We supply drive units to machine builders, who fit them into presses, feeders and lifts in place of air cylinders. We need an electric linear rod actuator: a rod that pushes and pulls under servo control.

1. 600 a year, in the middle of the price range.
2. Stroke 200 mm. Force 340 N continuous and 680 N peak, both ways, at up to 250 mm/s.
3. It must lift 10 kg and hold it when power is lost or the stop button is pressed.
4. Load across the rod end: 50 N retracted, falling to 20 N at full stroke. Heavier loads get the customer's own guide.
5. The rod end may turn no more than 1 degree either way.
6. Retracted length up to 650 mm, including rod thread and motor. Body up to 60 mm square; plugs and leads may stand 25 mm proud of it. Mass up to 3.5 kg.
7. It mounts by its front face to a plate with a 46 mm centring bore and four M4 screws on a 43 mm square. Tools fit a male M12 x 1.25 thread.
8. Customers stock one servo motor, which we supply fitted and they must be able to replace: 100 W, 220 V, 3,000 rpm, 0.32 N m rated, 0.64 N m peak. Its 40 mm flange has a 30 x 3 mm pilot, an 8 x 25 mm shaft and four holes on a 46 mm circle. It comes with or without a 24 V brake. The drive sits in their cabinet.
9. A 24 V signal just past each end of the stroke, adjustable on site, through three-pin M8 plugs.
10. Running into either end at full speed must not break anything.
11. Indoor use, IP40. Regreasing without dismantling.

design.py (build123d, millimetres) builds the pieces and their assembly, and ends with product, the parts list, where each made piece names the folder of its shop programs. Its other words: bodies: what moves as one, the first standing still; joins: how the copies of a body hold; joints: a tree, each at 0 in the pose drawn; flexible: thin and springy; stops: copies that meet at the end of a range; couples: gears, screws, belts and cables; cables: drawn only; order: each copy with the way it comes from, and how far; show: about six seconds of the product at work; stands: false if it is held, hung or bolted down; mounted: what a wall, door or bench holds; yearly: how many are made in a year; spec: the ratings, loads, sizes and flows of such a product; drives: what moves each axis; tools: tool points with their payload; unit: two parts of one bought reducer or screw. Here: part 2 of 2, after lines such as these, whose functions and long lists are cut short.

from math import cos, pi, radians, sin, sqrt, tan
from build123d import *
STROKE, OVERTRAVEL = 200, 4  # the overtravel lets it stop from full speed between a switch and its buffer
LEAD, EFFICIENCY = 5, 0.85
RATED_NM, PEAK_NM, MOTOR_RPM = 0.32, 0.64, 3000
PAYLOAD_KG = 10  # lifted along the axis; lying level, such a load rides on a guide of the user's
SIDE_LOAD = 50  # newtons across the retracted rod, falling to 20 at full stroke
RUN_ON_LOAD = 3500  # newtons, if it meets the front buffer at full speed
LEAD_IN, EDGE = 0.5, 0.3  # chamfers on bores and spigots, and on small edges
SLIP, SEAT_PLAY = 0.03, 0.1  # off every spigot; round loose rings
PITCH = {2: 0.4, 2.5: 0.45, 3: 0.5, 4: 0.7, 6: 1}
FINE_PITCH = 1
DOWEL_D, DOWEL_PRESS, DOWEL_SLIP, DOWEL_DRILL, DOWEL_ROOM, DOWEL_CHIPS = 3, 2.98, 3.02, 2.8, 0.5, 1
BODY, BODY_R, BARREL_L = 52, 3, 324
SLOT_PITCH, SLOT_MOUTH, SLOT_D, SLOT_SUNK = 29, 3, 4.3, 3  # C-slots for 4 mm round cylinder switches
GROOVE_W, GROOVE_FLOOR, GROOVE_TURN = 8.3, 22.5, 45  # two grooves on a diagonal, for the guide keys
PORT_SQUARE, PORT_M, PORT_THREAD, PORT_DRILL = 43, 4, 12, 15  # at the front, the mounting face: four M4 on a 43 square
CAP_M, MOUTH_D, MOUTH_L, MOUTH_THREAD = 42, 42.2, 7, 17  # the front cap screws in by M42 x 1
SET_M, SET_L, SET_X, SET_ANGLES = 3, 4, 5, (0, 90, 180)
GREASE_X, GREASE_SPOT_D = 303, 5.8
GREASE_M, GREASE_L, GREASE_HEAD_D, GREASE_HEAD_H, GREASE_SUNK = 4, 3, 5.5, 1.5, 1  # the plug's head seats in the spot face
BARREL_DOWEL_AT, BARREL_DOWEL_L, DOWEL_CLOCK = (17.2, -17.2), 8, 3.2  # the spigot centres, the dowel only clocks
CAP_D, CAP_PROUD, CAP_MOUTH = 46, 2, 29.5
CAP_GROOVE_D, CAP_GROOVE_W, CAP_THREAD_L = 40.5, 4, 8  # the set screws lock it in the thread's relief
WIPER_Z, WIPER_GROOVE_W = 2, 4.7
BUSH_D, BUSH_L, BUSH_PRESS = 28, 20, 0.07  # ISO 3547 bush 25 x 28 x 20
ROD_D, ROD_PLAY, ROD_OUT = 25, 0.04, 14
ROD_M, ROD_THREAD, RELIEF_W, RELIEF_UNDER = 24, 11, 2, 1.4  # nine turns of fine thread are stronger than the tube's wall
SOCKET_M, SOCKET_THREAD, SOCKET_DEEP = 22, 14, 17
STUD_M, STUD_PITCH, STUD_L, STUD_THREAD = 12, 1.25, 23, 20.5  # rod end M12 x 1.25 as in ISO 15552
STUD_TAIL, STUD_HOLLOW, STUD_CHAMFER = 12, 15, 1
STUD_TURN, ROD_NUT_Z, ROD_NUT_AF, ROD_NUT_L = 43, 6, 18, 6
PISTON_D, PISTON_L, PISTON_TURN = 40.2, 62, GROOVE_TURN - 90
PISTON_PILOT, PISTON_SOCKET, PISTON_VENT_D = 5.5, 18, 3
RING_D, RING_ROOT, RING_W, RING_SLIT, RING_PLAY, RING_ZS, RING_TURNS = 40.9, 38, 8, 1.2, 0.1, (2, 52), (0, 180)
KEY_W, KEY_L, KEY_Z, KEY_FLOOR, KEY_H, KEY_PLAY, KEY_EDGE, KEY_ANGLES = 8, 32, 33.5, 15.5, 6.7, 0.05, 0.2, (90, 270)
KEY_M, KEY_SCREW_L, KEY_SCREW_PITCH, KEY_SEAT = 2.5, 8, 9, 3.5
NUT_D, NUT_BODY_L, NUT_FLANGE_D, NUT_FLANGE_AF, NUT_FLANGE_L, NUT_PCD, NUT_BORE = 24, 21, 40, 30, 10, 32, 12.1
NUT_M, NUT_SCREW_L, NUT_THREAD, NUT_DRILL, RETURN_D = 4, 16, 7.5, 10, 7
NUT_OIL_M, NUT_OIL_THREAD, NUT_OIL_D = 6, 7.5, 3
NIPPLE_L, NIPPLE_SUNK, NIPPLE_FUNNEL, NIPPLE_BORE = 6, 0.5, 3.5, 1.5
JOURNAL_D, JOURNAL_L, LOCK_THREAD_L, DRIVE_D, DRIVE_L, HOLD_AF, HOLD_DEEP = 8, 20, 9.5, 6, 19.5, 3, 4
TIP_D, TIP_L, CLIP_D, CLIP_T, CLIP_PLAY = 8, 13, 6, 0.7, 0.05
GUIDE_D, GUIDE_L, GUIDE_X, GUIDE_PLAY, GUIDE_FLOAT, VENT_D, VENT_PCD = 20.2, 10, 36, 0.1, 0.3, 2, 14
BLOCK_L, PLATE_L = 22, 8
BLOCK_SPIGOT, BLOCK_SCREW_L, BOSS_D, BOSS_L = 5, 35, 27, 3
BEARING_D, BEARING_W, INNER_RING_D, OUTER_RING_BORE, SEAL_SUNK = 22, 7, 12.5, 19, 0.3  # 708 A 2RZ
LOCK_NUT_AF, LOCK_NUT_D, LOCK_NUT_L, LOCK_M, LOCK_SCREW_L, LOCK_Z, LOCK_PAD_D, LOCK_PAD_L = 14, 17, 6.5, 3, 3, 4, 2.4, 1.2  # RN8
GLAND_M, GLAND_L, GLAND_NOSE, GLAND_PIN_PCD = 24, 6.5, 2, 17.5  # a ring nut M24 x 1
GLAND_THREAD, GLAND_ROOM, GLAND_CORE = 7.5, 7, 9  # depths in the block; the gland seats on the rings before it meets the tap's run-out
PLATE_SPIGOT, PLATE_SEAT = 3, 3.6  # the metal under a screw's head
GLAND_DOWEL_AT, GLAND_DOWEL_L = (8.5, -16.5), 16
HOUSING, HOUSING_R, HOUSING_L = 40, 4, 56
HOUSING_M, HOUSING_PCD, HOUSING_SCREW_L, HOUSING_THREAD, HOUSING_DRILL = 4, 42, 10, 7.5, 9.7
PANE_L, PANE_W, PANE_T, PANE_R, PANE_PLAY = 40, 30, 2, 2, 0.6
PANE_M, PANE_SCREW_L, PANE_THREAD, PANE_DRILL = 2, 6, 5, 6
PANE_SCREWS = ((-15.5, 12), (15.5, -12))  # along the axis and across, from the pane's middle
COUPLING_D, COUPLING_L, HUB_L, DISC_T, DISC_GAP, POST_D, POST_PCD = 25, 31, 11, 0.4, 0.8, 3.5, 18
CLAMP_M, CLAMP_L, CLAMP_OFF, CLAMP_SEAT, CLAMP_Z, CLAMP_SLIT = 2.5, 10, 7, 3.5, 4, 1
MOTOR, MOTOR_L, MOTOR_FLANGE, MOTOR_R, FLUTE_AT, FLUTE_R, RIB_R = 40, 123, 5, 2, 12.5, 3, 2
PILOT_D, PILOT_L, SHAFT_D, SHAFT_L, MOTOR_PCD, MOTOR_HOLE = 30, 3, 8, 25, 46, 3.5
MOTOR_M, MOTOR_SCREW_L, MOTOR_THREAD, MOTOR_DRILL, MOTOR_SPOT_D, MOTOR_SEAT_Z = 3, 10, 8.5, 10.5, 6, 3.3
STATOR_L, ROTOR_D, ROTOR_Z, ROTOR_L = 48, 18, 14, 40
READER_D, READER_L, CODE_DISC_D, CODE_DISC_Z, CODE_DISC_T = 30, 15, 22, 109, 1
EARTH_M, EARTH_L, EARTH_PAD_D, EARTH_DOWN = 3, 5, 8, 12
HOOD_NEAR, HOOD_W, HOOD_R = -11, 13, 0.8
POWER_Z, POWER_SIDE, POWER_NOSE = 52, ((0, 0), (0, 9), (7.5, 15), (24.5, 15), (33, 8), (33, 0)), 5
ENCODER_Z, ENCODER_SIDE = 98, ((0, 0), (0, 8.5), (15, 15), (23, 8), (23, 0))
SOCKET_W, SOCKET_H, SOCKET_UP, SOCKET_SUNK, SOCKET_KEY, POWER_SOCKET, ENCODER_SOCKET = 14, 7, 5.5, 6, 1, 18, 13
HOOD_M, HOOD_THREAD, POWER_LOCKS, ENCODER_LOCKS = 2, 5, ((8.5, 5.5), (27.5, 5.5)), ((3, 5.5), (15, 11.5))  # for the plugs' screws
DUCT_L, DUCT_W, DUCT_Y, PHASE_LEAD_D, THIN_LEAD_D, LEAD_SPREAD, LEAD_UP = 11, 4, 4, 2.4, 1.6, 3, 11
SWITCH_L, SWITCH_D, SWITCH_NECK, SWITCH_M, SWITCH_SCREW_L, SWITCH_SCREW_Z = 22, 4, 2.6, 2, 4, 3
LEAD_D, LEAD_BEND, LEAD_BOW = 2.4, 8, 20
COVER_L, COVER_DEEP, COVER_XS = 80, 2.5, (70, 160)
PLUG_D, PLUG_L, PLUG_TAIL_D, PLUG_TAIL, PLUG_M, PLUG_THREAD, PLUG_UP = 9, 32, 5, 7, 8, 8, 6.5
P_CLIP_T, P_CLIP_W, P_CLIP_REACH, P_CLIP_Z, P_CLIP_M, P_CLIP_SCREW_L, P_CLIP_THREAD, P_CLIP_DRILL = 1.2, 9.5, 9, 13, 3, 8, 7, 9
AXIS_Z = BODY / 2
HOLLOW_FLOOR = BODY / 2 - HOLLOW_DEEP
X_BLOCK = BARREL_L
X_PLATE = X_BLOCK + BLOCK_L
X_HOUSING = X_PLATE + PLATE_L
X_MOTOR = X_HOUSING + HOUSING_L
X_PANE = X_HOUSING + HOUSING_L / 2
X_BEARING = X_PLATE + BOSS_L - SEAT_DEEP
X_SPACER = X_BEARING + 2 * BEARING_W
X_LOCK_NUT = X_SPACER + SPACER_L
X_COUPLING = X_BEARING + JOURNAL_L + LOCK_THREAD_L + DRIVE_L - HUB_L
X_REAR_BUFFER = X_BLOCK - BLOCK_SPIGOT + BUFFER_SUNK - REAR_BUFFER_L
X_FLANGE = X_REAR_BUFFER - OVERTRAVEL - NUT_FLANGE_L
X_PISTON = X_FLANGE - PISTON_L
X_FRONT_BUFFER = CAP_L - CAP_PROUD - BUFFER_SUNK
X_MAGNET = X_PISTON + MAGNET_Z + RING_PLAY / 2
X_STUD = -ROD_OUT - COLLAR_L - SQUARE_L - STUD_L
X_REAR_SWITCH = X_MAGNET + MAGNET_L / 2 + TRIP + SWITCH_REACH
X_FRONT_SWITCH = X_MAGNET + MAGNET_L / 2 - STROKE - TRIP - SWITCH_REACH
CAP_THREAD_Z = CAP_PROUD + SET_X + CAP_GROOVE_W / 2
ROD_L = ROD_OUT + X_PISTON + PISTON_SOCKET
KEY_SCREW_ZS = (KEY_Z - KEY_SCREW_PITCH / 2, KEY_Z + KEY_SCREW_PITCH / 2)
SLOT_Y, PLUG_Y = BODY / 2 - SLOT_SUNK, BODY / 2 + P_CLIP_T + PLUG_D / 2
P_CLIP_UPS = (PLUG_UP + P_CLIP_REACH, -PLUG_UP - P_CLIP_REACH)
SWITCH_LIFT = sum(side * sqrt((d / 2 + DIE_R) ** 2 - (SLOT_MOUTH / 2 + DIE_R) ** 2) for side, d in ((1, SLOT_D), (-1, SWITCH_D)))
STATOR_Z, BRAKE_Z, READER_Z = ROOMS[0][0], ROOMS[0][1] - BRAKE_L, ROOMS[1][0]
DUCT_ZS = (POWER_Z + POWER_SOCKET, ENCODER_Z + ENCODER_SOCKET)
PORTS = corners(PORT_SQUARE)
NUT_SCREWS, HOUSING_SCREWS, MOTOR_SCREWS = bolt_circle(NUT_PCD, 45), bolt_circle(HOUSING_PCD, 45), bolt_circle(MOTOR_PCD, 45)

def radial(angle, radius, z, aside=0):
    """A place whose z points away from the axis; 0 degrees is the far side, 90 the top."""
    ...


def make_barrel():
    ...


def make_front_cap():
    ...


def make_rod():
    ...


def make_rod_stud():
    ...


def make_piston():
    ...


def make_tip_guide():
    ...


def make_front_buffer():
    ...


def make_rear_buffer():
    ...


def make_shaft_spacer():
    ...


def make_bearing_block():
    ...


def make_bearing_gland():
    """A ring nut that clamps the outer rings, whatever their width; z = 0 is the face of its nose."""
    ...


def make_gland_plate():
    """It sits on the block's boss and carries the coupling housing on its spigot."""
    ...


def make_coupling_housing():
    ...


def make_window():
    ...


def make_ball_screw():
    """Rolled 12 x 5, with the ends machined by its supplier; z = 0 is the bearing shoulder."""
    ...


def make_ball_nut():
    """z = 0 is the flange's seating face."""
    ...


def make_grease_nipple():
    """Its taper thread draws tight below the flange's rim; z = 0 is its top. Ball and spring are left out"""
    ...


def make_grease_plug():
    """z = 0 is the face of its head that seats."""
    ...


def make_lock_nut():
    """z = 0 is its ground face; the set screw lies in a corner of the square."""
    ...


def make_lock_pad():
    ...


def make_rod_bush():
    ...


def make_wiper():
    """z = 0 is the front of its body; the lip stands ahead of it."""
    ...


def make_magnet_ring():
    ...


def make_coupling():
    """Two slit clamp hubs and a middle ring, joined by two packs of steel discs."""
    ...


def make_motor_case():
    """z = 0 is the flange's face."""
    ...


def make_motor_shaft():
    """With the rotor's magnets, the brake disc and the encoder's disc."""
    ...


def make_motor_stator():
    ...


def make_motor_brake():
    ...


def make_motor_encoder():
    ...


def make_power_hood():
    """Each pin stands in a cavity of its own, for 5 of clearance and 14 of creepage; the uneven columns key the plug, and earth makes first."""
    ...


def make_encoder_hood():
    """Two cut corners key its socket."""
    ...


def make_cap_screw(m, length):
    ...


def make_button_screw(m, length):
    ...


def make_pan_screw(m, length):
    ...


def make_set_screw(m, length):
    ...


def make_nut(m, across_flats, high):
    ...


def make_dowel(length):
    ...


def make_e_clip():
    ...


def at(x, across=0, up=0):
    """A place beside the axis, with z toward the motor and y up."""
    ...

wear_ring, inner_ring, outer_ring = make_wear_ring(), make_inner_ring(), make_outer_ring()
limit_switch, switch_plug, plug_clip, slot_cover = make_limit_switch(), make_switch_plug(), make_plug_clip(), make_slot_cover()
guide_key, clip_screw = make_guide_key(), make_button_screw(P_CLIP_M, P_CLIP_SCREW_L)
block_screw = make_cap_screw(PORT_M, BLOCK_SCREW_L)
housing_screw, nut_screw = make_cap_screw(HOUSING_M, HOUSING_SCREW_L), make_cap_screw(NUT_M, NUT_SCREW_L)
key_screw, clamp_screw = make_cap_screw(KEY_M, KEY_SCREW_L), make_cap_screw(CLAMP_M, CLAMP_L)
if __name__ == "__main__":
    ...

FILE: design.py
    motor_screw, window_screw = make_button_screw(MOTOR_M, MOTOR_SCREW_L), make_pan_screw(PANE_M, PANE_SCREW_L)
    cap_screw, switch_screw = make_set_screw(SET_M, SET_L), make_set_screw(SWITCH_M, SWITCH_SCREW_L)
    top_z, piston, turned = AXIS_Z + HOUSING / 2, at(X_PISTON) * Rot(0, 0, PISTON_TURN), Rot(180, 0, 0)
    switches = [at(X_REAR_SWITCH + SWITCH_L / 2, SLOT_Y, SLOT_PITCH / 2) * turned, at(X_FRONT_SWITCH - SWITCH_L / 2, SLOT_Y, -SLOT_PITCH / 2)]
    covers = [at(COVER_XS[1], SLOT_Y, SLOT_PITCH / 2), *(at(x, SLOT_Y, -SLOT_PITCH / 2) for x in COVER_XS)]
    clips = [at(X_BLOCK + P_CLIP_Z, PLUG_Y, PLUG_UP), at(X_BLOCK + P_CLIP_Z, PLUG_Y, -PLUG_UP) * turned]
    assembly = Compound(children=[
        at(0) * make_barrel(),  # Barrel-1
        at(-CAP_PROUD) * make_front_cap(),  # Front cap-1
        at(WIPER_Z - CAP_PROUD) * make_wiper(),  # Wiper-1
        at(X_FRONT_BUFFER - BUSH_L) * make_rod_bush(),  # Rod bush-1
        at(X_FRONT_BUFFER) * make_front_buffer(),  # Front buffer-1
        *[at(0) * radial(angle, CAP_GROOVE_D / 2 + SET_L, SET_X) * cap_screw for angle in SET_ANGLES],  # Cap set screw
        at(0) * radial(90, HOLLOW_FLOOR - GREASE_SUNK, GREASE_X) * make_grease_plug(),  # Grease plug-1
        at(X_BLOCK) * make_bearing_block(),  # Bearing block-1
        at(X_BLOCK - BARREL_DOWEL_L / 2, *BARREL_DOWEL_AT) * make_dowel(BARREL_DOWEL_L),  # Barrel dowel-1
        at(X_REAR_BUFFER) * make_rear_buffer(),  # Rear buffer-1
        *[at(X_PLATE + PLATE_SEAT, *spot) * block_screw for spot in PORTS],  # Block screw
        *[at(X_BEARING + i * BEARING_W) * outer_ring for i in range(2)],  # Bearing outer ring
        *[at(X_BEARING + i * BEARING_W) * inner_ring for i in range(2)],  # Bearing inner ring
        at(X_SPACER) * make_bearing_gland(),  # Bearing gland-1
        at(X_PLATE) * make_gland_plate(),  # Gland plate-1
        at(X_PLATE + (PLATE_L - GLAND_DOWEL_L) / 2, *GLAND_DOWEL_AT) * make_dowel(GLAND_DOWEL_L),  # Gland dowel-1
        at(X_HOUSING) * make_coupling_housing(),  # Coupling housing-1
        *[at(X_HOUSING - PLATE_SEAT, *spot) * turned * housing_screw for spot in HOUSING_SCREWS],  # Housing screw
        Pos(X_PANE, 0, top_z - PANE_T) * make_window(),  # Window-1
        *[Pos(X_PANE + x, y, top_z) * window_screw for x, y in PANE_SCREWS],  # Window screw
        at(X_MOTOR) * make_motor_case(),  # Motor case-1
        at(X_MOTOR) * make_motor_shaft(),  # Motor shaft-1
        at(X_MOTOR + STATOR_Z) * make_motor_stator(),  # Motor stator-1
        at(X_MOTOR + BRAKE_Z) * make_motor_brake(),  # Motor brake-1
        at(X_MOTOR + READER_Z) * make_motor_encoder(),  # Motor encoder-1
        Pos(X_MOTOR + DUCT_ZS[0], HOOD_NEAR + DUCT_Y, AXIS_Z - EARTH_DOWN) * make_cap_screw(EARTH_M, EARTH_L),  # Earth screw-1
        Pos(X_MOTOR + POWER_Z, HOOD_NEAR, top_z) * make_power_hood(),  # Power hood-1
        Pos(X_MOTOR + ENCODER_Z, HOOD_NEAR, top_z) * make_encoder_hood(),  # Encoder hood-1
        *[at(X_MOTOR + MOTOR_SEAT_Z, *spot) * motor_screw for spot in MOTOR_SCREWS],  # Motor screw
        at(X_COUPLING) * make_coupling(),  # Coupling-1
        *[at(X_COUPLING) * radial(90, CLAMP_SEAT, z, -CLAMP_OFF) * clamp_screw for z in (CLAMP_Z, COUPLING_L - CLAMP_Z)],  # Clamp screw
        at(X_BEARING) * make_ball_screw(),  # Ball screw-1
        at(X_LOCK_NUT) * turned * make_shaft_spacer(),  # Shaft spacer-1
        at(X_LOCK_NUT) * make_lock_nut(),  # Lock nut-1
        at(X_LOCK_NUT) * radial(90, JOURNAL_D / 2, LOCK_Z) * make_lock_pad(),  # Lock pad-1
        at(X_LOCK_NUT) * radial(90, JOURNAL_D / 2 + LOCK_PAD_L + LOCK_SCREW_L, LOCK_Z) * make_set_screw(LOCK_M, LOCK_SCREW_L),  # Lock screw-1
        at(GUIDE_X) * make_tip_guide(),  # Tip guide-1
        at(GUIDE_X - GUIDE_FLOAT - CLIP_T) * make_e_clip(),  # Tip clip-1
        at(X_FLANGE) * make_ball_nut(),  # Ball nut-1
        at(X_FLANGE) * radial(90, NUT_FLANGE_D / 2 - NIPPLE_SUNK, NUT_FLANGE_L / 2) * make_grease_nipple(),  # Grease nipple-1
        *[at(X_FLANGE + NUT_FLANGE_L, *spot) * nut_screw for spot in NUT_SCREWS],  # Flange screw
        piston * make_piston(),  # Piston-1
        *[at(X_PISTON + z + RING_PLAY / 2) * Rot(0, 0, turn) * wear_ring for z, turn in zip(RING_ZS, RING_TURNS)],  # Wear ring
        at(X_MAGNET) * make_magnet_ring(),  # Magnet ring-1
        *[piston * radial(angle, KEY_FLOOR, KEY_Z) * guide_key for angle in KEY_ANGLES],  # Guide key
        *[piston * radial(angle, KEY_FLOOR + KEY_SEAT, z) * key_screw for angle in KEY_ANGLES for z in KEY_SCREW_ZS],  # Key screw
        at(-ROD_OUT) * make_rod(),  # Rod-1
        at(X_STUD) * Rot(0, 0, STUD_TURN) * make_rod_stud(),  # Rod stud-1
        at(X_STUD + ROD_NUT_Z) * Rot(0, 0, STUD_TURN) * make_nut(STUD_M, ROD_NUT_AF, ROD_NUT_L),  # Rod nut-1
        *[place * Pos(SWITCH_LIFT, 0, 0) * limit_switch for place in switches],  # Limit switch
        *[place * radial(0, SWITCH_SCREW_L - SLOT_D / 2, SWITCH_SCREW_Z) * switch_screw for place in switches],  # Switch screw
        *[place * slot_cover for place in covers],  # Slot cover
        *[at(X_BLOCK, PLUG_Y, up) * switch_plug for up in (PLUG_UP, -PLUG_UP)],  # Switch plug
        *[place * plug_clip for place in clips],  # Plug clip
        *[at(X_BLOCK) * radial(0, BODY / 2 + 2 * P_CLIP_T, P_CLIP_Z, up) * clip_screw for up in P_CLIP_UPS],  # Clip screw
    ])


FORWARD, BACKWARD, UP, DOWN, FAR, NEAR = [-1, 0, 0], [1, 0, 0], [0, 0, 1], [0, 0, -1], [0, 1, 0], [0, -1, 0]


def copies(name, count):
    return [f"{name}-{i + 1}" for i in range(count)]


def keyward(side):
    return [0, side * cos(radians(GROOVE_TURN)), side * sin(radians(GROOVE_TURN))]


def thread(male, d, pitch, start, end):
    return {"male": male, "d": d, "pitch": pitch, "from": start, "to": end}


def thrust(torque):
    return round(2 * pi * torque * EFFICIENCY * 1000 / LEAD, -1)


def switch_lead(x, side, way, slack):
    """From a switch's tail, under the slot's covers, out through its mouth, and with its slack to the plug."""
    z, root = AXIS_Z + side * SLOT_PITCH / 2, SLOT_Y - (SLOT_D - LEAD_D) / 2 + SEAT_PLAY
    near, far = (COVER_XS[0], COVER_XS[1] + COVER_L) if way == BACKWARD else (COVER_XS[1] + COVER_L, COVER_XS[1])
    points = [([x + way[0] * SWITCH_L / 2, SLOT_Y - LEAD_IN, z], way), ([near, root, z], way), ([far, root, z], way),
              ([far + way[0] * 2 * LEAD_BEND, BODY / 2 + LEAD_D, z], way), *slack, ([X_BLOCK, PLUG_Y, AXIS_Z + side * PLUG_UP], BACKWARD)]
    return {"d": LEAD_D, "finish": "black rubber", "through": [["frame", *point] for point in points]}


def rear_lead():
    """It runs forward and doubles back over the hollow."""
    x, y, z = COVER_XS[1] - 2 * LEAD_BEND, BODY / 2 + LEAD_D, AXIS_Z + SLOT_PITCH / 2
    return switch_lead(X_REAR_SWITCH, 1, FORWARD, [([x - LEAD_BEND, y, z - LEAD_BEND], DOWN), ([x, y, z - 2 * LEAD_BEND], BACKWARD),
                                                   ([X_REAR_SWITCH, y, z - 2 * LEAD_BEND], BACKWARD)])


def front_lead():
    """It bows out ahead of its plug."""
    x = (COVER_XS[1] + COVER_L + 2 * LEAD_BEND + X_BLOCK) / 2
    return switch_lead(X_FRONT_SWITCH, -1, BACKWARD, [([x, BODY / 2 + LEAD_BOW, AXIS_Z - SLOT_PITCH / 2], BACKWARD)])


def hood_threads(locks):
    return [thread(False, HOOD_M, PITCH[HOOD_M], [x, HOOD_W, z], [x, HOOD_W - HOOD_THREAD, z]) for x, z in locks]


def motor_lead(d, z, end_z, end_up, finish="black rubber"):
    """From the tails of a socket's pins, down the duct, to a terminal inside the motor."""
    y, way = HOOD_NEAR + DUCT_Y, DOWN if end_z == z else BACKWARD if end_z > z else FORWARD
    points = [([X_MOTOR + z, y, AXIS_Z + MOTOR / 2 + SOCKET_UP], DOWN), ([X_MOTOR + z, y, AXIS_Z + MOTOR / 2], DOWN),
              ([X_MOTOR + end_z, y, AXIS_Z + end_up], way)]
    return {"d": d, "finish": finish, "through": [["frame", *point] for point in points]}


MOTOR_UNIT = "AC servo motor 40 mm, 100 W 220 V 0.9 A, 3000 rpm, with 24 V brake and 2500-line encoder"
SCREW_UNIT = "rolled ball screw 12 x 5 C7 with its stock flanged nut SFS1205, ends machined to drawing"
BEARING_UNIT = "angular contact ball bearing 708 A 2RZ, 8 x 22 x 7, sealed on both sides and greased for life, matched back to back"
LOCK_UNIT = "precision bearing lock nut RN8, M8 x 1, face ground, with set screw and brass pad"
SWITCH_UNIT = "magnetic cylinder switch for 4 mm C-slot, two-wire, 24 V 50 mA, with 0.3 m lead"
TOOL_POINT = [X_STUD, 0, AXIS_Z]

product = {
    "name": "Inline servo electric cylinder, 52 frame, 200 stroke",
    "yearly": 600,
    "pieces": {
        "Barrel": {"folder": "barrel", "material": "aluminium 6063-T6", "finish": "anodised aluminium",
                   "threads": [thread(False, CAP_M, FINE_PITCH, [0, 0, MOUTH_L], [0, 0, MOUTH_THREAD])]},
        "Front cap": {"folder": "front_cap", "material": "aluminium 6061-T6", "finish": "polished aluminium",
                      "threads": [thread(True, CAP_M, FINE_PITCH, [0, 0, CAP_THREAD_Z], [0, 0, CAP_THREAD_Z + CAP_THREAD_L])]},
        "Bearing block": {"folder": "bearing_block", "material": "aluminium 6061-T6", "finish": "anodised aluminium",
                          "threads": [thread(False, GLAND_M, FINE_PITCH, [0, 0, BLOCK_L + BOSS_L], [0, 0, BLOCK_L + BOSS_L - GLAND_THREAD])]},
        "Bearing gland": {"folder": "bearing_gland", "material": "steel C45", "finish": "blackened steel",
                          "threads": [thread(True, GLAND_M, FINE_PITCH, [0, 0, GLAND_NOSE], [0, 0, GLAND_L])]},
        "Gland plate": {"folder": "gland_plate", "material": "aluminium 6061-T6", "finish": "#8c8d8f anodised"},
        "Coupling housing": {"folder": "coupling_housing", "material": "aluminium 6061-T6", "finish": "anodised aluminium"},
        "Window": {"folder": "window", "material": "acrylic", "finish": "clear"},
        "Rod": {"folder": "rod", "material": "stainless steel 304", "finish": "polished stainless steel",
                "threads": [thread(False, SOCKET_M, FINE_PITCH, [0, 0, 0], [0, 0, SOCKET_THREAD]),
                            thread(True, ROD_M, FINE_PITCH, [0, 0, ROD_L - ROD_THREAD], [0, 0, ROD_L])]},
        "Rod stud": {"folder": "rod_stud", "material": "steel C45", "finish": "nickel",
                     "threads": [thread(True, STUD_M, STUD_PITCH, [0, 0, 0], [0, 0, STUD_THREAD]),
                                 thread(True, SOCKET_M, FINE_PITCH, [0, 0, RELIEF_W - ROD_OUT - X_STUD], [0, 0, STUD_TAIL - ROD_OUT - X_STUD])]},
        "Piston": {"folder": "piston", "material": "aluminium 6061-T6", "finish": "aluminium",
                   "threads": [thread(False, ROD_M, FINE_PITCH, [0, 0, PISTON_PILOT], [0, 0, PISTON_SOCKET - RELIEF_W])]},
        "Guide key": {"folder": "guide_key", "material": "acetal (POM)", "finish": "black plastic"},
        "Wear ring": {"folder": "wear_ring", "material": "acetal (POM)", "finish": "#e8e0b8 plastic", "flexible": True},
        "Tip guide": {"folder": "tip_guide", "material": "acetal (POM)", "finish": "white plastic"},
        "Shaft spacer": {"folder": "shaft_spacer", "material": "steel C45", "finish": "blackened steel"},
        "Front buffer": {"folder": "front_buffer", "material": "TPU", "finish": "#a8452c plastic"},
        "Rear buffer": {"folder": "rear_buffer", "material": "TPU", "finish": "#a8452c plastic"},
        # The motor comes whole; what lies inside it is drawn as plain envelopes, each in its main material
        "Motor case": {"bought": MOTOR_UNIT, "material": "aluminium", "finish": "#a4a6a8 paint", "grams": 150,
                       "threads": [thread(False, EARTH_M, PITCH[EARTH_M], *([HOOD_NEAR + DUCT_Y, -EARTH_DOWN - deep, DUCT_ZS[0]] for deep in (0, EARTH_L + 1)))]},
        "Earth screw": {"bought": MOTOR_UNIT, "material": "brass", "finish": "brass", "grams": 1,
                        "threads": [thread(True, EARTH_M, PITCH[EARTH_M], [0, 0, 0], [0, 0, -EARTH_L])]},
        "Motor stator": {"bought": MOTOR_UNIT, "material": "electrical steel", "finish": "copper", "grams": 215},
        "Motor brake": {"bought": MOTOR_UNIT, "material": "steel", "finish": "blackened steel", "grams": 115},
        "Motor encoder": {"bought": MOTOR_UNIT, "material": "FR4", "finish": "green plastic", "grams": 20},
        "Motor shaft": {"bought": MOTOR_UNIT, "material": "steel", "finish": "steel", "grams": 120},
        "Power hood": {"bought": MOTOR_UNIT, "material": "PBT-GF30", "finish": "black plastic", "grams": 9, "threads": hood_threads(POWER_LOCKS)},
        "Encoder hood": {"bought": MOTOR_UNIT, "material": "PBT-GF30", "finish": "black plastic", "grams": 6, "threads": hood_threads(ENCODER_LOCKS)},
        # The nut comes on its screw, with balls and wipers that are not drawn
        "Ball screw": {"bought": SCREW_UNIT, "material": "bearing steel 100Cr6", "finish": "steel", "grams": 240,
                       "threads": [thread(True, JOURNAL_D, FINE_PITCH, [0, 0, JOURNAL_L], [0, 0, JOURNAL_L + LOCK_THREAD_L])]},
        "Ball nut": {"bought": SCREW_UNIT, "material": "bearing steel 100Cr6", "finish": "steel", "grams": 120,
                     "threads": [thread(False, NUT_OIL_M, PITCH[NUT_OIL_M], *([0, NUT_FLANGE_D / 2 - deep, NUT_FLANGE_L / 2] for deep in (0, NUT_OIL_THREAD)))]},
        "Grease nipple": {"bought": "headless flush grease nipple, funnel type, M6 x 1 taper, 6 long", "material": "brass", "finish": "brass", "grams": 1,
                          "threads": [thread(True, NUT_OIL_M, PITCH[NUT_OIL_M], [0, 0, 0], [0, 0, -NIPPLE_L])]},
        "Grease plug": {"bought": "hexagon socket blanking plug M4 x 3, with a low head 5.5 x 1.5", "material": "steel", "finish": "blackened steel", "grams": 0.5,
                        "threads": [thread(True, GREASE_M, PITCH[GREASE_M], [0, 0, 0], [0, 0, -GREASE_L])]},
        "Lock nut": {"bought": LOCK_UNIT, "material": "steel", "finish": "blackened steel", "grams": 7,
                     "threads": [thread(False, JOURNAL_D, FINE_PITCH, [0, 0, 0], [0, 0, LOCK_NUT_L]),
                                 thread(False, LOCK_M, PITCH[LOCK_M], [0, LOCK_NUT_D / 2, LOCK_Z], [0, (JOURNAL_D + LOCK_PAD_L) / 2, LOCK_Z])]},
        "Lock pad": {"bought": LOCK_UNIT, "material": "brass", "finish": "brass", "grams": 0.05},
        # Balls, cage and seals count with the outer ring
        "Bearing outer ring": {"bought": BEARING_UNIT, "material": "bearing steel 100Cr6", "finish": "steel", "grams": 8},
        "Bearing inner ring": {"bought": BEARING_UNIT, "material": "bearing steel 100Cr6", "finish": "steel", "grams": 4},
        # Its discs are stainless steel, and it comes with its two clamp screws
        "Coupling": {"bought": "double disc clamp coupling 25 x 31, bores 6 and 8, 2 N m", "material": "aluminium", "finish": "aluminium", "grams": 30,
                     "threads": [thread(False, CLAMP_M, PITCH[CLAMP_M], [CLAMP_OFF, -CLAMP_SLIT / 2, z], [CLAMP_OFF, -CLAMP_L, z])
                                 for z in (CLAMP_Z, COUPLING_L - CLAMP_Z)]},
        "Rod bush": {"bought": "oil-free bush ISO 3547 25 x 28 x 20, bronze with PTFE lining", "material": "phosphor bronze", "finish": "bronze", "grams": 20},
        "Wiper": {"bought": "rod wiper seal 25 x 33 x 4.5/6 NBR", "material": "rubber NBR", "finish": "black rubber", "grams": 2},
        "Magnet ring": {"bought": "slit piston magnet ring 40 x 37 x 4, NdFeB bonded in NBR, 0.65 T along its axis", "material": "rubber NBR",
                        "finish": "dark grey plastic", "grams": 4},
        "Limit switch": {"bought": SWITCH_UNIT, "material": "PA6", "finish": "black plastic", "grams": 3,
                         "threads": [thread(False, SWITCH_M, PITCH[SWITCH_M], [SLOT_SUNK - EDGE, 0, SWITCH_SCREW_Z], [-SWITCH_D / 2, 0, SWITCH_SCREW_Z])]},
        "Switch plug": {"bought": "three-pin M8 plug IEC 61076-2-104, moulded on its lead", "material": "PA6", "finish": "black plastic", "grams": 4},
        "Plug clip": {"bought": "nylon P-clip for 9 mm, hole 3.4", "material": "PA6", "finish": "black plastic", "grams": 0.6},
        "Slot cover": {"bought": "cover strip for 4 mm C-slot, cut to 80", "material": "TPE", "finish": "grey plastic", "grams": 0.7},
        "Block screw": {"bought": f"ISO4762 M{PORT_M}x{BLOCK_SCREW_L}"},
        "Housing screw": {"bought": f"ISO4762 M{HOUSING_M}x{HOUSING_SCREW_L}"},
        "Flange screw": {"bought": f"ISO4762 M{NUT_M}x{NUT_SCREW_L}"},
        "Key screw": {"bought": f"ISO4762 M{KEY_M}x{KEY_SCREW_L}"},
        "Clamp screw": {"bought": f"ISO4762 M{CLAMP_M}x{CLAMP_L}"},
        "Motor screw": {"bought": f"ISO7380 M{MOTOR_M}x{MOTOR_SCREW_L}", "finish": "stainless steel"},
        "Window screw": {"bought": f"ISO7045 M{PANE_M}x{PANE_SCREW_L}", "finish": "stainless steel"},
        "Cap set screw": {"bought": f"ISO4026 M{SET_M}x{SET_L}", "finish": "blackened steel"},
        "Clip screw": {"bought": f"ISO7380 M{P_CLIP_M}x{P_CLIP_SCREW_L}", "finish": "stainless steel"},
        "Switch screw": {"bought": f"ISO4026 M{SWITCH_M}x{SWITCH_SCREW_L}"},  # it comes in the switch
        "Lock screw": {"bought": f"ISO4026 M{LOCK_M}x{LOCK_SCREW_L}"},  # it comes in the lock nut
        "Rod nut": {"bought": f"ISO4035 M{STUD_M}x{STUD_PITCH}", "finish": "nickel"},  # ISO 8675; free until it locks the user's tool
        "Tip clip": {"bought": f"DIN6799 {CLIP_D}"},
        "Barrel dowel": {"bought": f"ISO2338 {DOWEL_D}x{BARREL_DOWEL_L}"},
        "Gland dowel": {"bought": f"ISO2338 {DOWEL_D}x{GLAND_DOWEL_L}"},
    },
    "bodies": {
        "frame": ["Barrel-1"],
        "rod": ["Rod-1", "Rod stud-1", "Rod nut-1", "Piston-1", "Ball nut-1", "Grease nipple-1", "Magnet ring-1",
                *copies("Guide key", 2), *copies("Wear ring", 2), *copies("Key screw", 4), *copies("Flange screw", 4)],
        # The tip guide floats: it may turn with the screw or stand with the rod
        "spindle": ["Ball screw-1", "Shaft spacer-1", "Lock nut-1", "Lock pad-1", "Lock screw-1", "Tip guide-1", "Tip clip-1", "Coupling-1", "Motor shaft-1",
                    *copies("Bearing inner ring", 2), *copies("Clamp screw", 2)],
    },
    "joins": [
        ["Rod bush-1", "Front cap-1", "press"],
        ["Barrel dowel-1", "Bearing block-1", "press"],
        ["Gland dowel-1", "Gland plate-1", "press"],
        ["Front buffer-1", "Front cap-1", "glue"],
        ["Rear buffer-1", "Bearing block-1", "glue"],
        *[[clip, plug, "clamp"] for clip, plug in zip(copies("Plug clip", 2), copies("Switch plug", 2))],
        *[[cover, "Barrel-1", "snap"] for cover in copies("Slot cover", 3)],
        # These are threads with a medium thread locker, which a hand tool undoes
        ["Rod-1", "Piston-1", "glue"],
        ["Rod stud-1", "Rod-1", "glue"],
        ["Bearing gland-1", "Bearing block-1", "glue"],
        *[[screw, "Barrel-1", "glue"] for screw in copies("Cap set screw", 3)],
        *[[screw, "Piston-1", "glue"] for screw in copies("Flange screw", 4) + copies("Key screw", 4)],
        *[[screw, "Coupling-1", "glue"] for screw in copies("Clamp screw", 2)],
        ["Coupling-1", "Ball screw-1", "clamp"],
        ["Coupling-1", "Motor shaft-1", "clamp"],
    ],
    "joints": [
        {"name": "stroke", "type": "slide", "on": "frame", "moves": "rod", "at": [0, 0, AXIS_Z], "axis": FORWARD,
         "range": [-OVERTRAVEL, STROKE + OVERTRAVEL]},  # from buffer to buffer; the drive works from 0 to STROKE
        {"name": "spindle", "type": "hinge", "on": "frame", "moves": "spindle", "at": [X_BEARING + BEARING_W, 0, AXIS_Z], "axis": BACKWARD},
    ],
    "stops": [
        {"joint": "stroke", "at": -OVERTRAVEL, "between": ["Ball nut-1", "Rear buffer-1"]},
        {"joint": "stroke", "at": STROKE + OVERTRAVEL, "between": ["Piston-1", "Front buffer-1"]},
    ],
    "couples": [{"follows": "spindle", "drive": "stroke", "ratio": 360 / LEAD, "between": ["Ball screw-1", "Ball nut-1"], "unit": True}],
    "drives": [{"joint": "stroke", "by": ["Motor case-1", "Motor shaft-1"], "rated": thrust(RATED_NM), "peak": thrust(PEAK_NM),
                "speed": MOTOR_RPM * LEAD / 60, "brake": True}],
    "tools": [{"on": "Rod stud-1", "at": TOOL_POINT, "payload_kg": PAYLOAD_KG}],
    # The servo drive stands in the user's cabinet, on 220 V single phase behind a 6 A breaker. Its rails:
    #   U V W and earth, 220 V, 0.9 A rated and 1.8 A peak: to the motor, by the user's power cable into the power hood's socket.
    #   24 V 0.3 A from the brake output: to the brake, by two more cores of that cable and the same six-pin socket.
    #   5 V 0.2 A and A, B, Z pairs on CN4: to the encoder, by the user's encoder cable into the encoder hood's ten-pin socket.
    #   24 V 10 mA on each of two overtravel inputs of CN3: to a limit switch, by its brown and blue lead and M8 plug, clipped to the block.
    #   The cabinet's stop button takes the torque off the drive and drops the brake supply.
    "cables": [
        motor_lead(PHASE_LEAD_D, DUCT_ZS[0] - LEAD_SPREAD, STATOR_Z + STATOR_L, LEAD_UP),  # U, V and W
        motor_lead(THIN_LEAD_D, DUCT_ZS[0], DUCT_ZS[0], EARTH_M - EARTH_DOWN, "green and yellow plastic"),  # earth, to its screw in the case
        motor_lead(THIN_LEAD_D, DUCT_ZS[0] + LEAD_SPREAD, BRAKE_Z, LEAD_UP, "yellow plastic"),  # brake pair
        motor_lead(PHASE_LEAD_D, DUCT_ZS[1], DUCT_ZS[1], sqrt((READER_D / 2) ** 2 - (HOOD_NEAR + DUCT_Y) ** 2), "grey plastic"),  # encoder pairs
        rear_lead(),
        front_lead(),
    ],
    "order": [
        {"group": "piston", "steps": [
            {"put": ["Piston-1"]},
            {"put": ["Magnet ring-1"], "from": FORWARD, "travel": 20},  # all three rings are sprung open over the lands
            {"put": ["Wear ring-1"], "from": FORWARD, "travel": 15},
            {"put": ["Wear ring-2"], "from": BACKWARD, "travel": 15},
            {"put": ["Guide key-1"], "from": keyward(1), "travel": 10},
            {"put": ["Key screw-1", "Key screw-2"], "from": keyward(1), "travel": 15},
            {"put": ["Guide key-2"], "from": keyward(-1), "travel": 10},
            {"put": ["Key screw-3", "Key screw-4"], "from": keyward(-1), "travel": 15}]},
        {"group": "block", "steps": [
            {"put": ["Bearing block-1"]},
            {"put": ["Barrel dowel-1"], "from": FORWARD, "travel": 20},
            {"put": ["Rear buffer-1"], "from": FORWARD, "travel": 10}]},
        {"group": "drive", "steps": [
            {"put": ["Ball screw-1", "Ball nut-1"]},
            {"put": ["Grease nipple-1"], "from": UP, "travel": 15},
            {"put": ["@piston"], "from": FORWARD, "travel": 275},
            {"put": copies("Flange screw", 4), "from": BACKWARD, "travel": 80},
            {"put": ["Tip guide-1"], "from": FORWARD, "travel": 20},
            {"put": ["Tip clip-1"], "from": NEAR, "travel": 30},
            {"put": ["Rod-1"], "from": FORWARD, "travel": 230},
            {"put": ["Rod stud-1"], "from": FORWARD, "travel": 20},  # its square tightens both threads, with the piston in soft jaws
            {"put": ["@block"], "from": BACKWARD, "travel": 75},
            {"put": ["Bearing outer ring-1", "Bearing inner ring-1"], "from": BACKWARD, "travel": 55},
            {"put": ["Bearing outer ring-2", "Bearing inner ring-2"], "from": BACKWARD, "travel": 50},
            {"put": ["Bearing gland-1"], "from": BACKWARD, "travel": 40},
            {"put": ["Shaft spacer-1"], "from": BACKWARD, "travel": 40},
            {"put": ["Lock nut-1", "Lock pad-1"], "from": BACKWARD, "travel": 35},
            {"put": ["Lock screw-1"], "from": UP, "travel": 30}]},
        {"group": "cap", "steps": [
            {"put": ["Front cap-1"]},
            {"put": ["Rod bush-1"], "from": BACKWARD, "travel": 30},
            {"put": ["Front buffer-1"], "from": BACKWARD, "travel": 10},
            {"put": ["Wiper-1"], "from": FORWARD, "travel": 12}]},  # folded to pass the mouth
        {"group": "housing", "steps": [
            {"put": ["Gland plate-1"]},
            {"put": ["Gland dowel-1"], "from": FORWARD, "travel": 20},
            {"put": ["Coupling housing-1"], "from": BACKWARD, "travel": 10},
            {"put": copies("Housing screw", 4), "from": FORWARD, "travel": 20}]},
        *[{"group": f"plug {i}", "steps": [
            {"put": [f"Switch plug-{i}"]},
            {"put": [f"Plug clip-{i}"], "from": BACKWARD, "travel": 30}]} for i in (1, 2)],
        {"put": ["Barrel-1"]},
        {"put": ["@drive"], "from": BACKWARD, "travel": 380},
        {"put": ["@housing"], "from": BACKWARD, "travel": 40},
        {"put": copies("Block screw", 4), "from": BACKWARD, "travel": 100},
        {"put": ["@cap"], "from": FORWARD, "travel": 90},
        {"put": ["Cap set screw-1"], "from": FAR, "travel": 12},
        {"put": ["Cap set screw-2"], "from": UP, "travel": 12},
        {"put": ["Cap set screw-3"], "from": NEAR, "travel": 12},

        {"put": ["Coupling-1"], "from": BACKWARD, "travel": 45},
        {"put": ["Clamp screw-1"], "from": UP, "travel": 35},
        {"put": ["Motor case-1", "Motor shaft-1", "Motor stator-1", "Motor brake-1", "Motor encoder-1", "Earth screw-1", "Power hood-1", "Encoder hood-1"],
         "from": BACKWARD, "travel": 30},
        {"put": copies("Motor screw", 4), "from": BACKWARD, "travel": 135},
        {"put": ["Clamp screw-2"], "from": UP, "travel": 35},
        {"put": ["Window-1"], "from": UP, "travel": 20},
        {"put": copies("Window screw", 2), "from": UP, "travel": 25},
        {"put": ["Rod nut-1"], "from": FORWARD, "travel": 20},
        {"put": ["Grease plug-1"], "from": UP, "travel": 20},
        {"put": ["Limit switch-1"], "from": FORWARD, "travel": X_REAR_SWITCH + SWITCH_L},  # each lead trails through the slot's mouth
        {"put": ["Limit switch-2"], "from": FORWARD, "travel": X_FRONT_SWITCH + SWITCH_L},
        {"put": copies("Switch screw", 2), "from": FAR, "travel": 30},
        {"put": copies("Slot cover", 3), "from": FAR, "travel": 10},
        *[{"put": [f"@plug {i}"], "from": FAR, "travel": 20} for i in (1, 2)],
        {"put": copies("Clip screw", 2), "from": FAR, "travel": 20},
    ],
    "show": [
        {"move": {"stroke": 170}, "seconds": 1.3},
        {"move": {"stroke": STROKE}, "seconds": 1, "steady": True},
        {"move": {"stroke": STROKE}, "seconds": 0.4},
        {"move": {"stroke": 60}, "seconds": 1.1},
        {"move": {"stroke": 130}, "seconds": 0.9},
        {"move": {"stroke": 0}, "seconds": 1.3},
    ],
    "stands": False,
    "mounted": ["Barrel-1"],  # by the four ports of its front face
    "spec": {
        "grams": 3100,
        "size": [X_MOTOR + MOTOR_L - X_STUD, None, None],
        "volts": 220, "watts": 100, "ip": 40,
        "mates": [["Rod stud-1", f"M{STUD_M}x{STUD_PITCH}"], ["Barrel-1", f"holes {PORT_SQUARE}"], ["Coupling housing-1", f"PCD {MOTOR_PCD}"]],
        "loads": [{"on": "Rod stud-1", "newtons": thrust(PEAK_NM), "way": BACKWARD, "at": TOOL_POINT},
                  {"on": "Rod stud-1", "newtons": thrust(PEAK_NM), "way": FORWARD, "at": TOOL_POINT},
                  {"on": "Rod stud-1", "newtons": SIDE_LOAD, "way": DOWN, "at": TOOL_POINT},
                  {"on": "Front cap-1", "newtons": RUN_ON_LOAD, "way": FORWARD, "at": [X_FRONT_BUFFER, 0, AXIS_Z]}],
    },
}
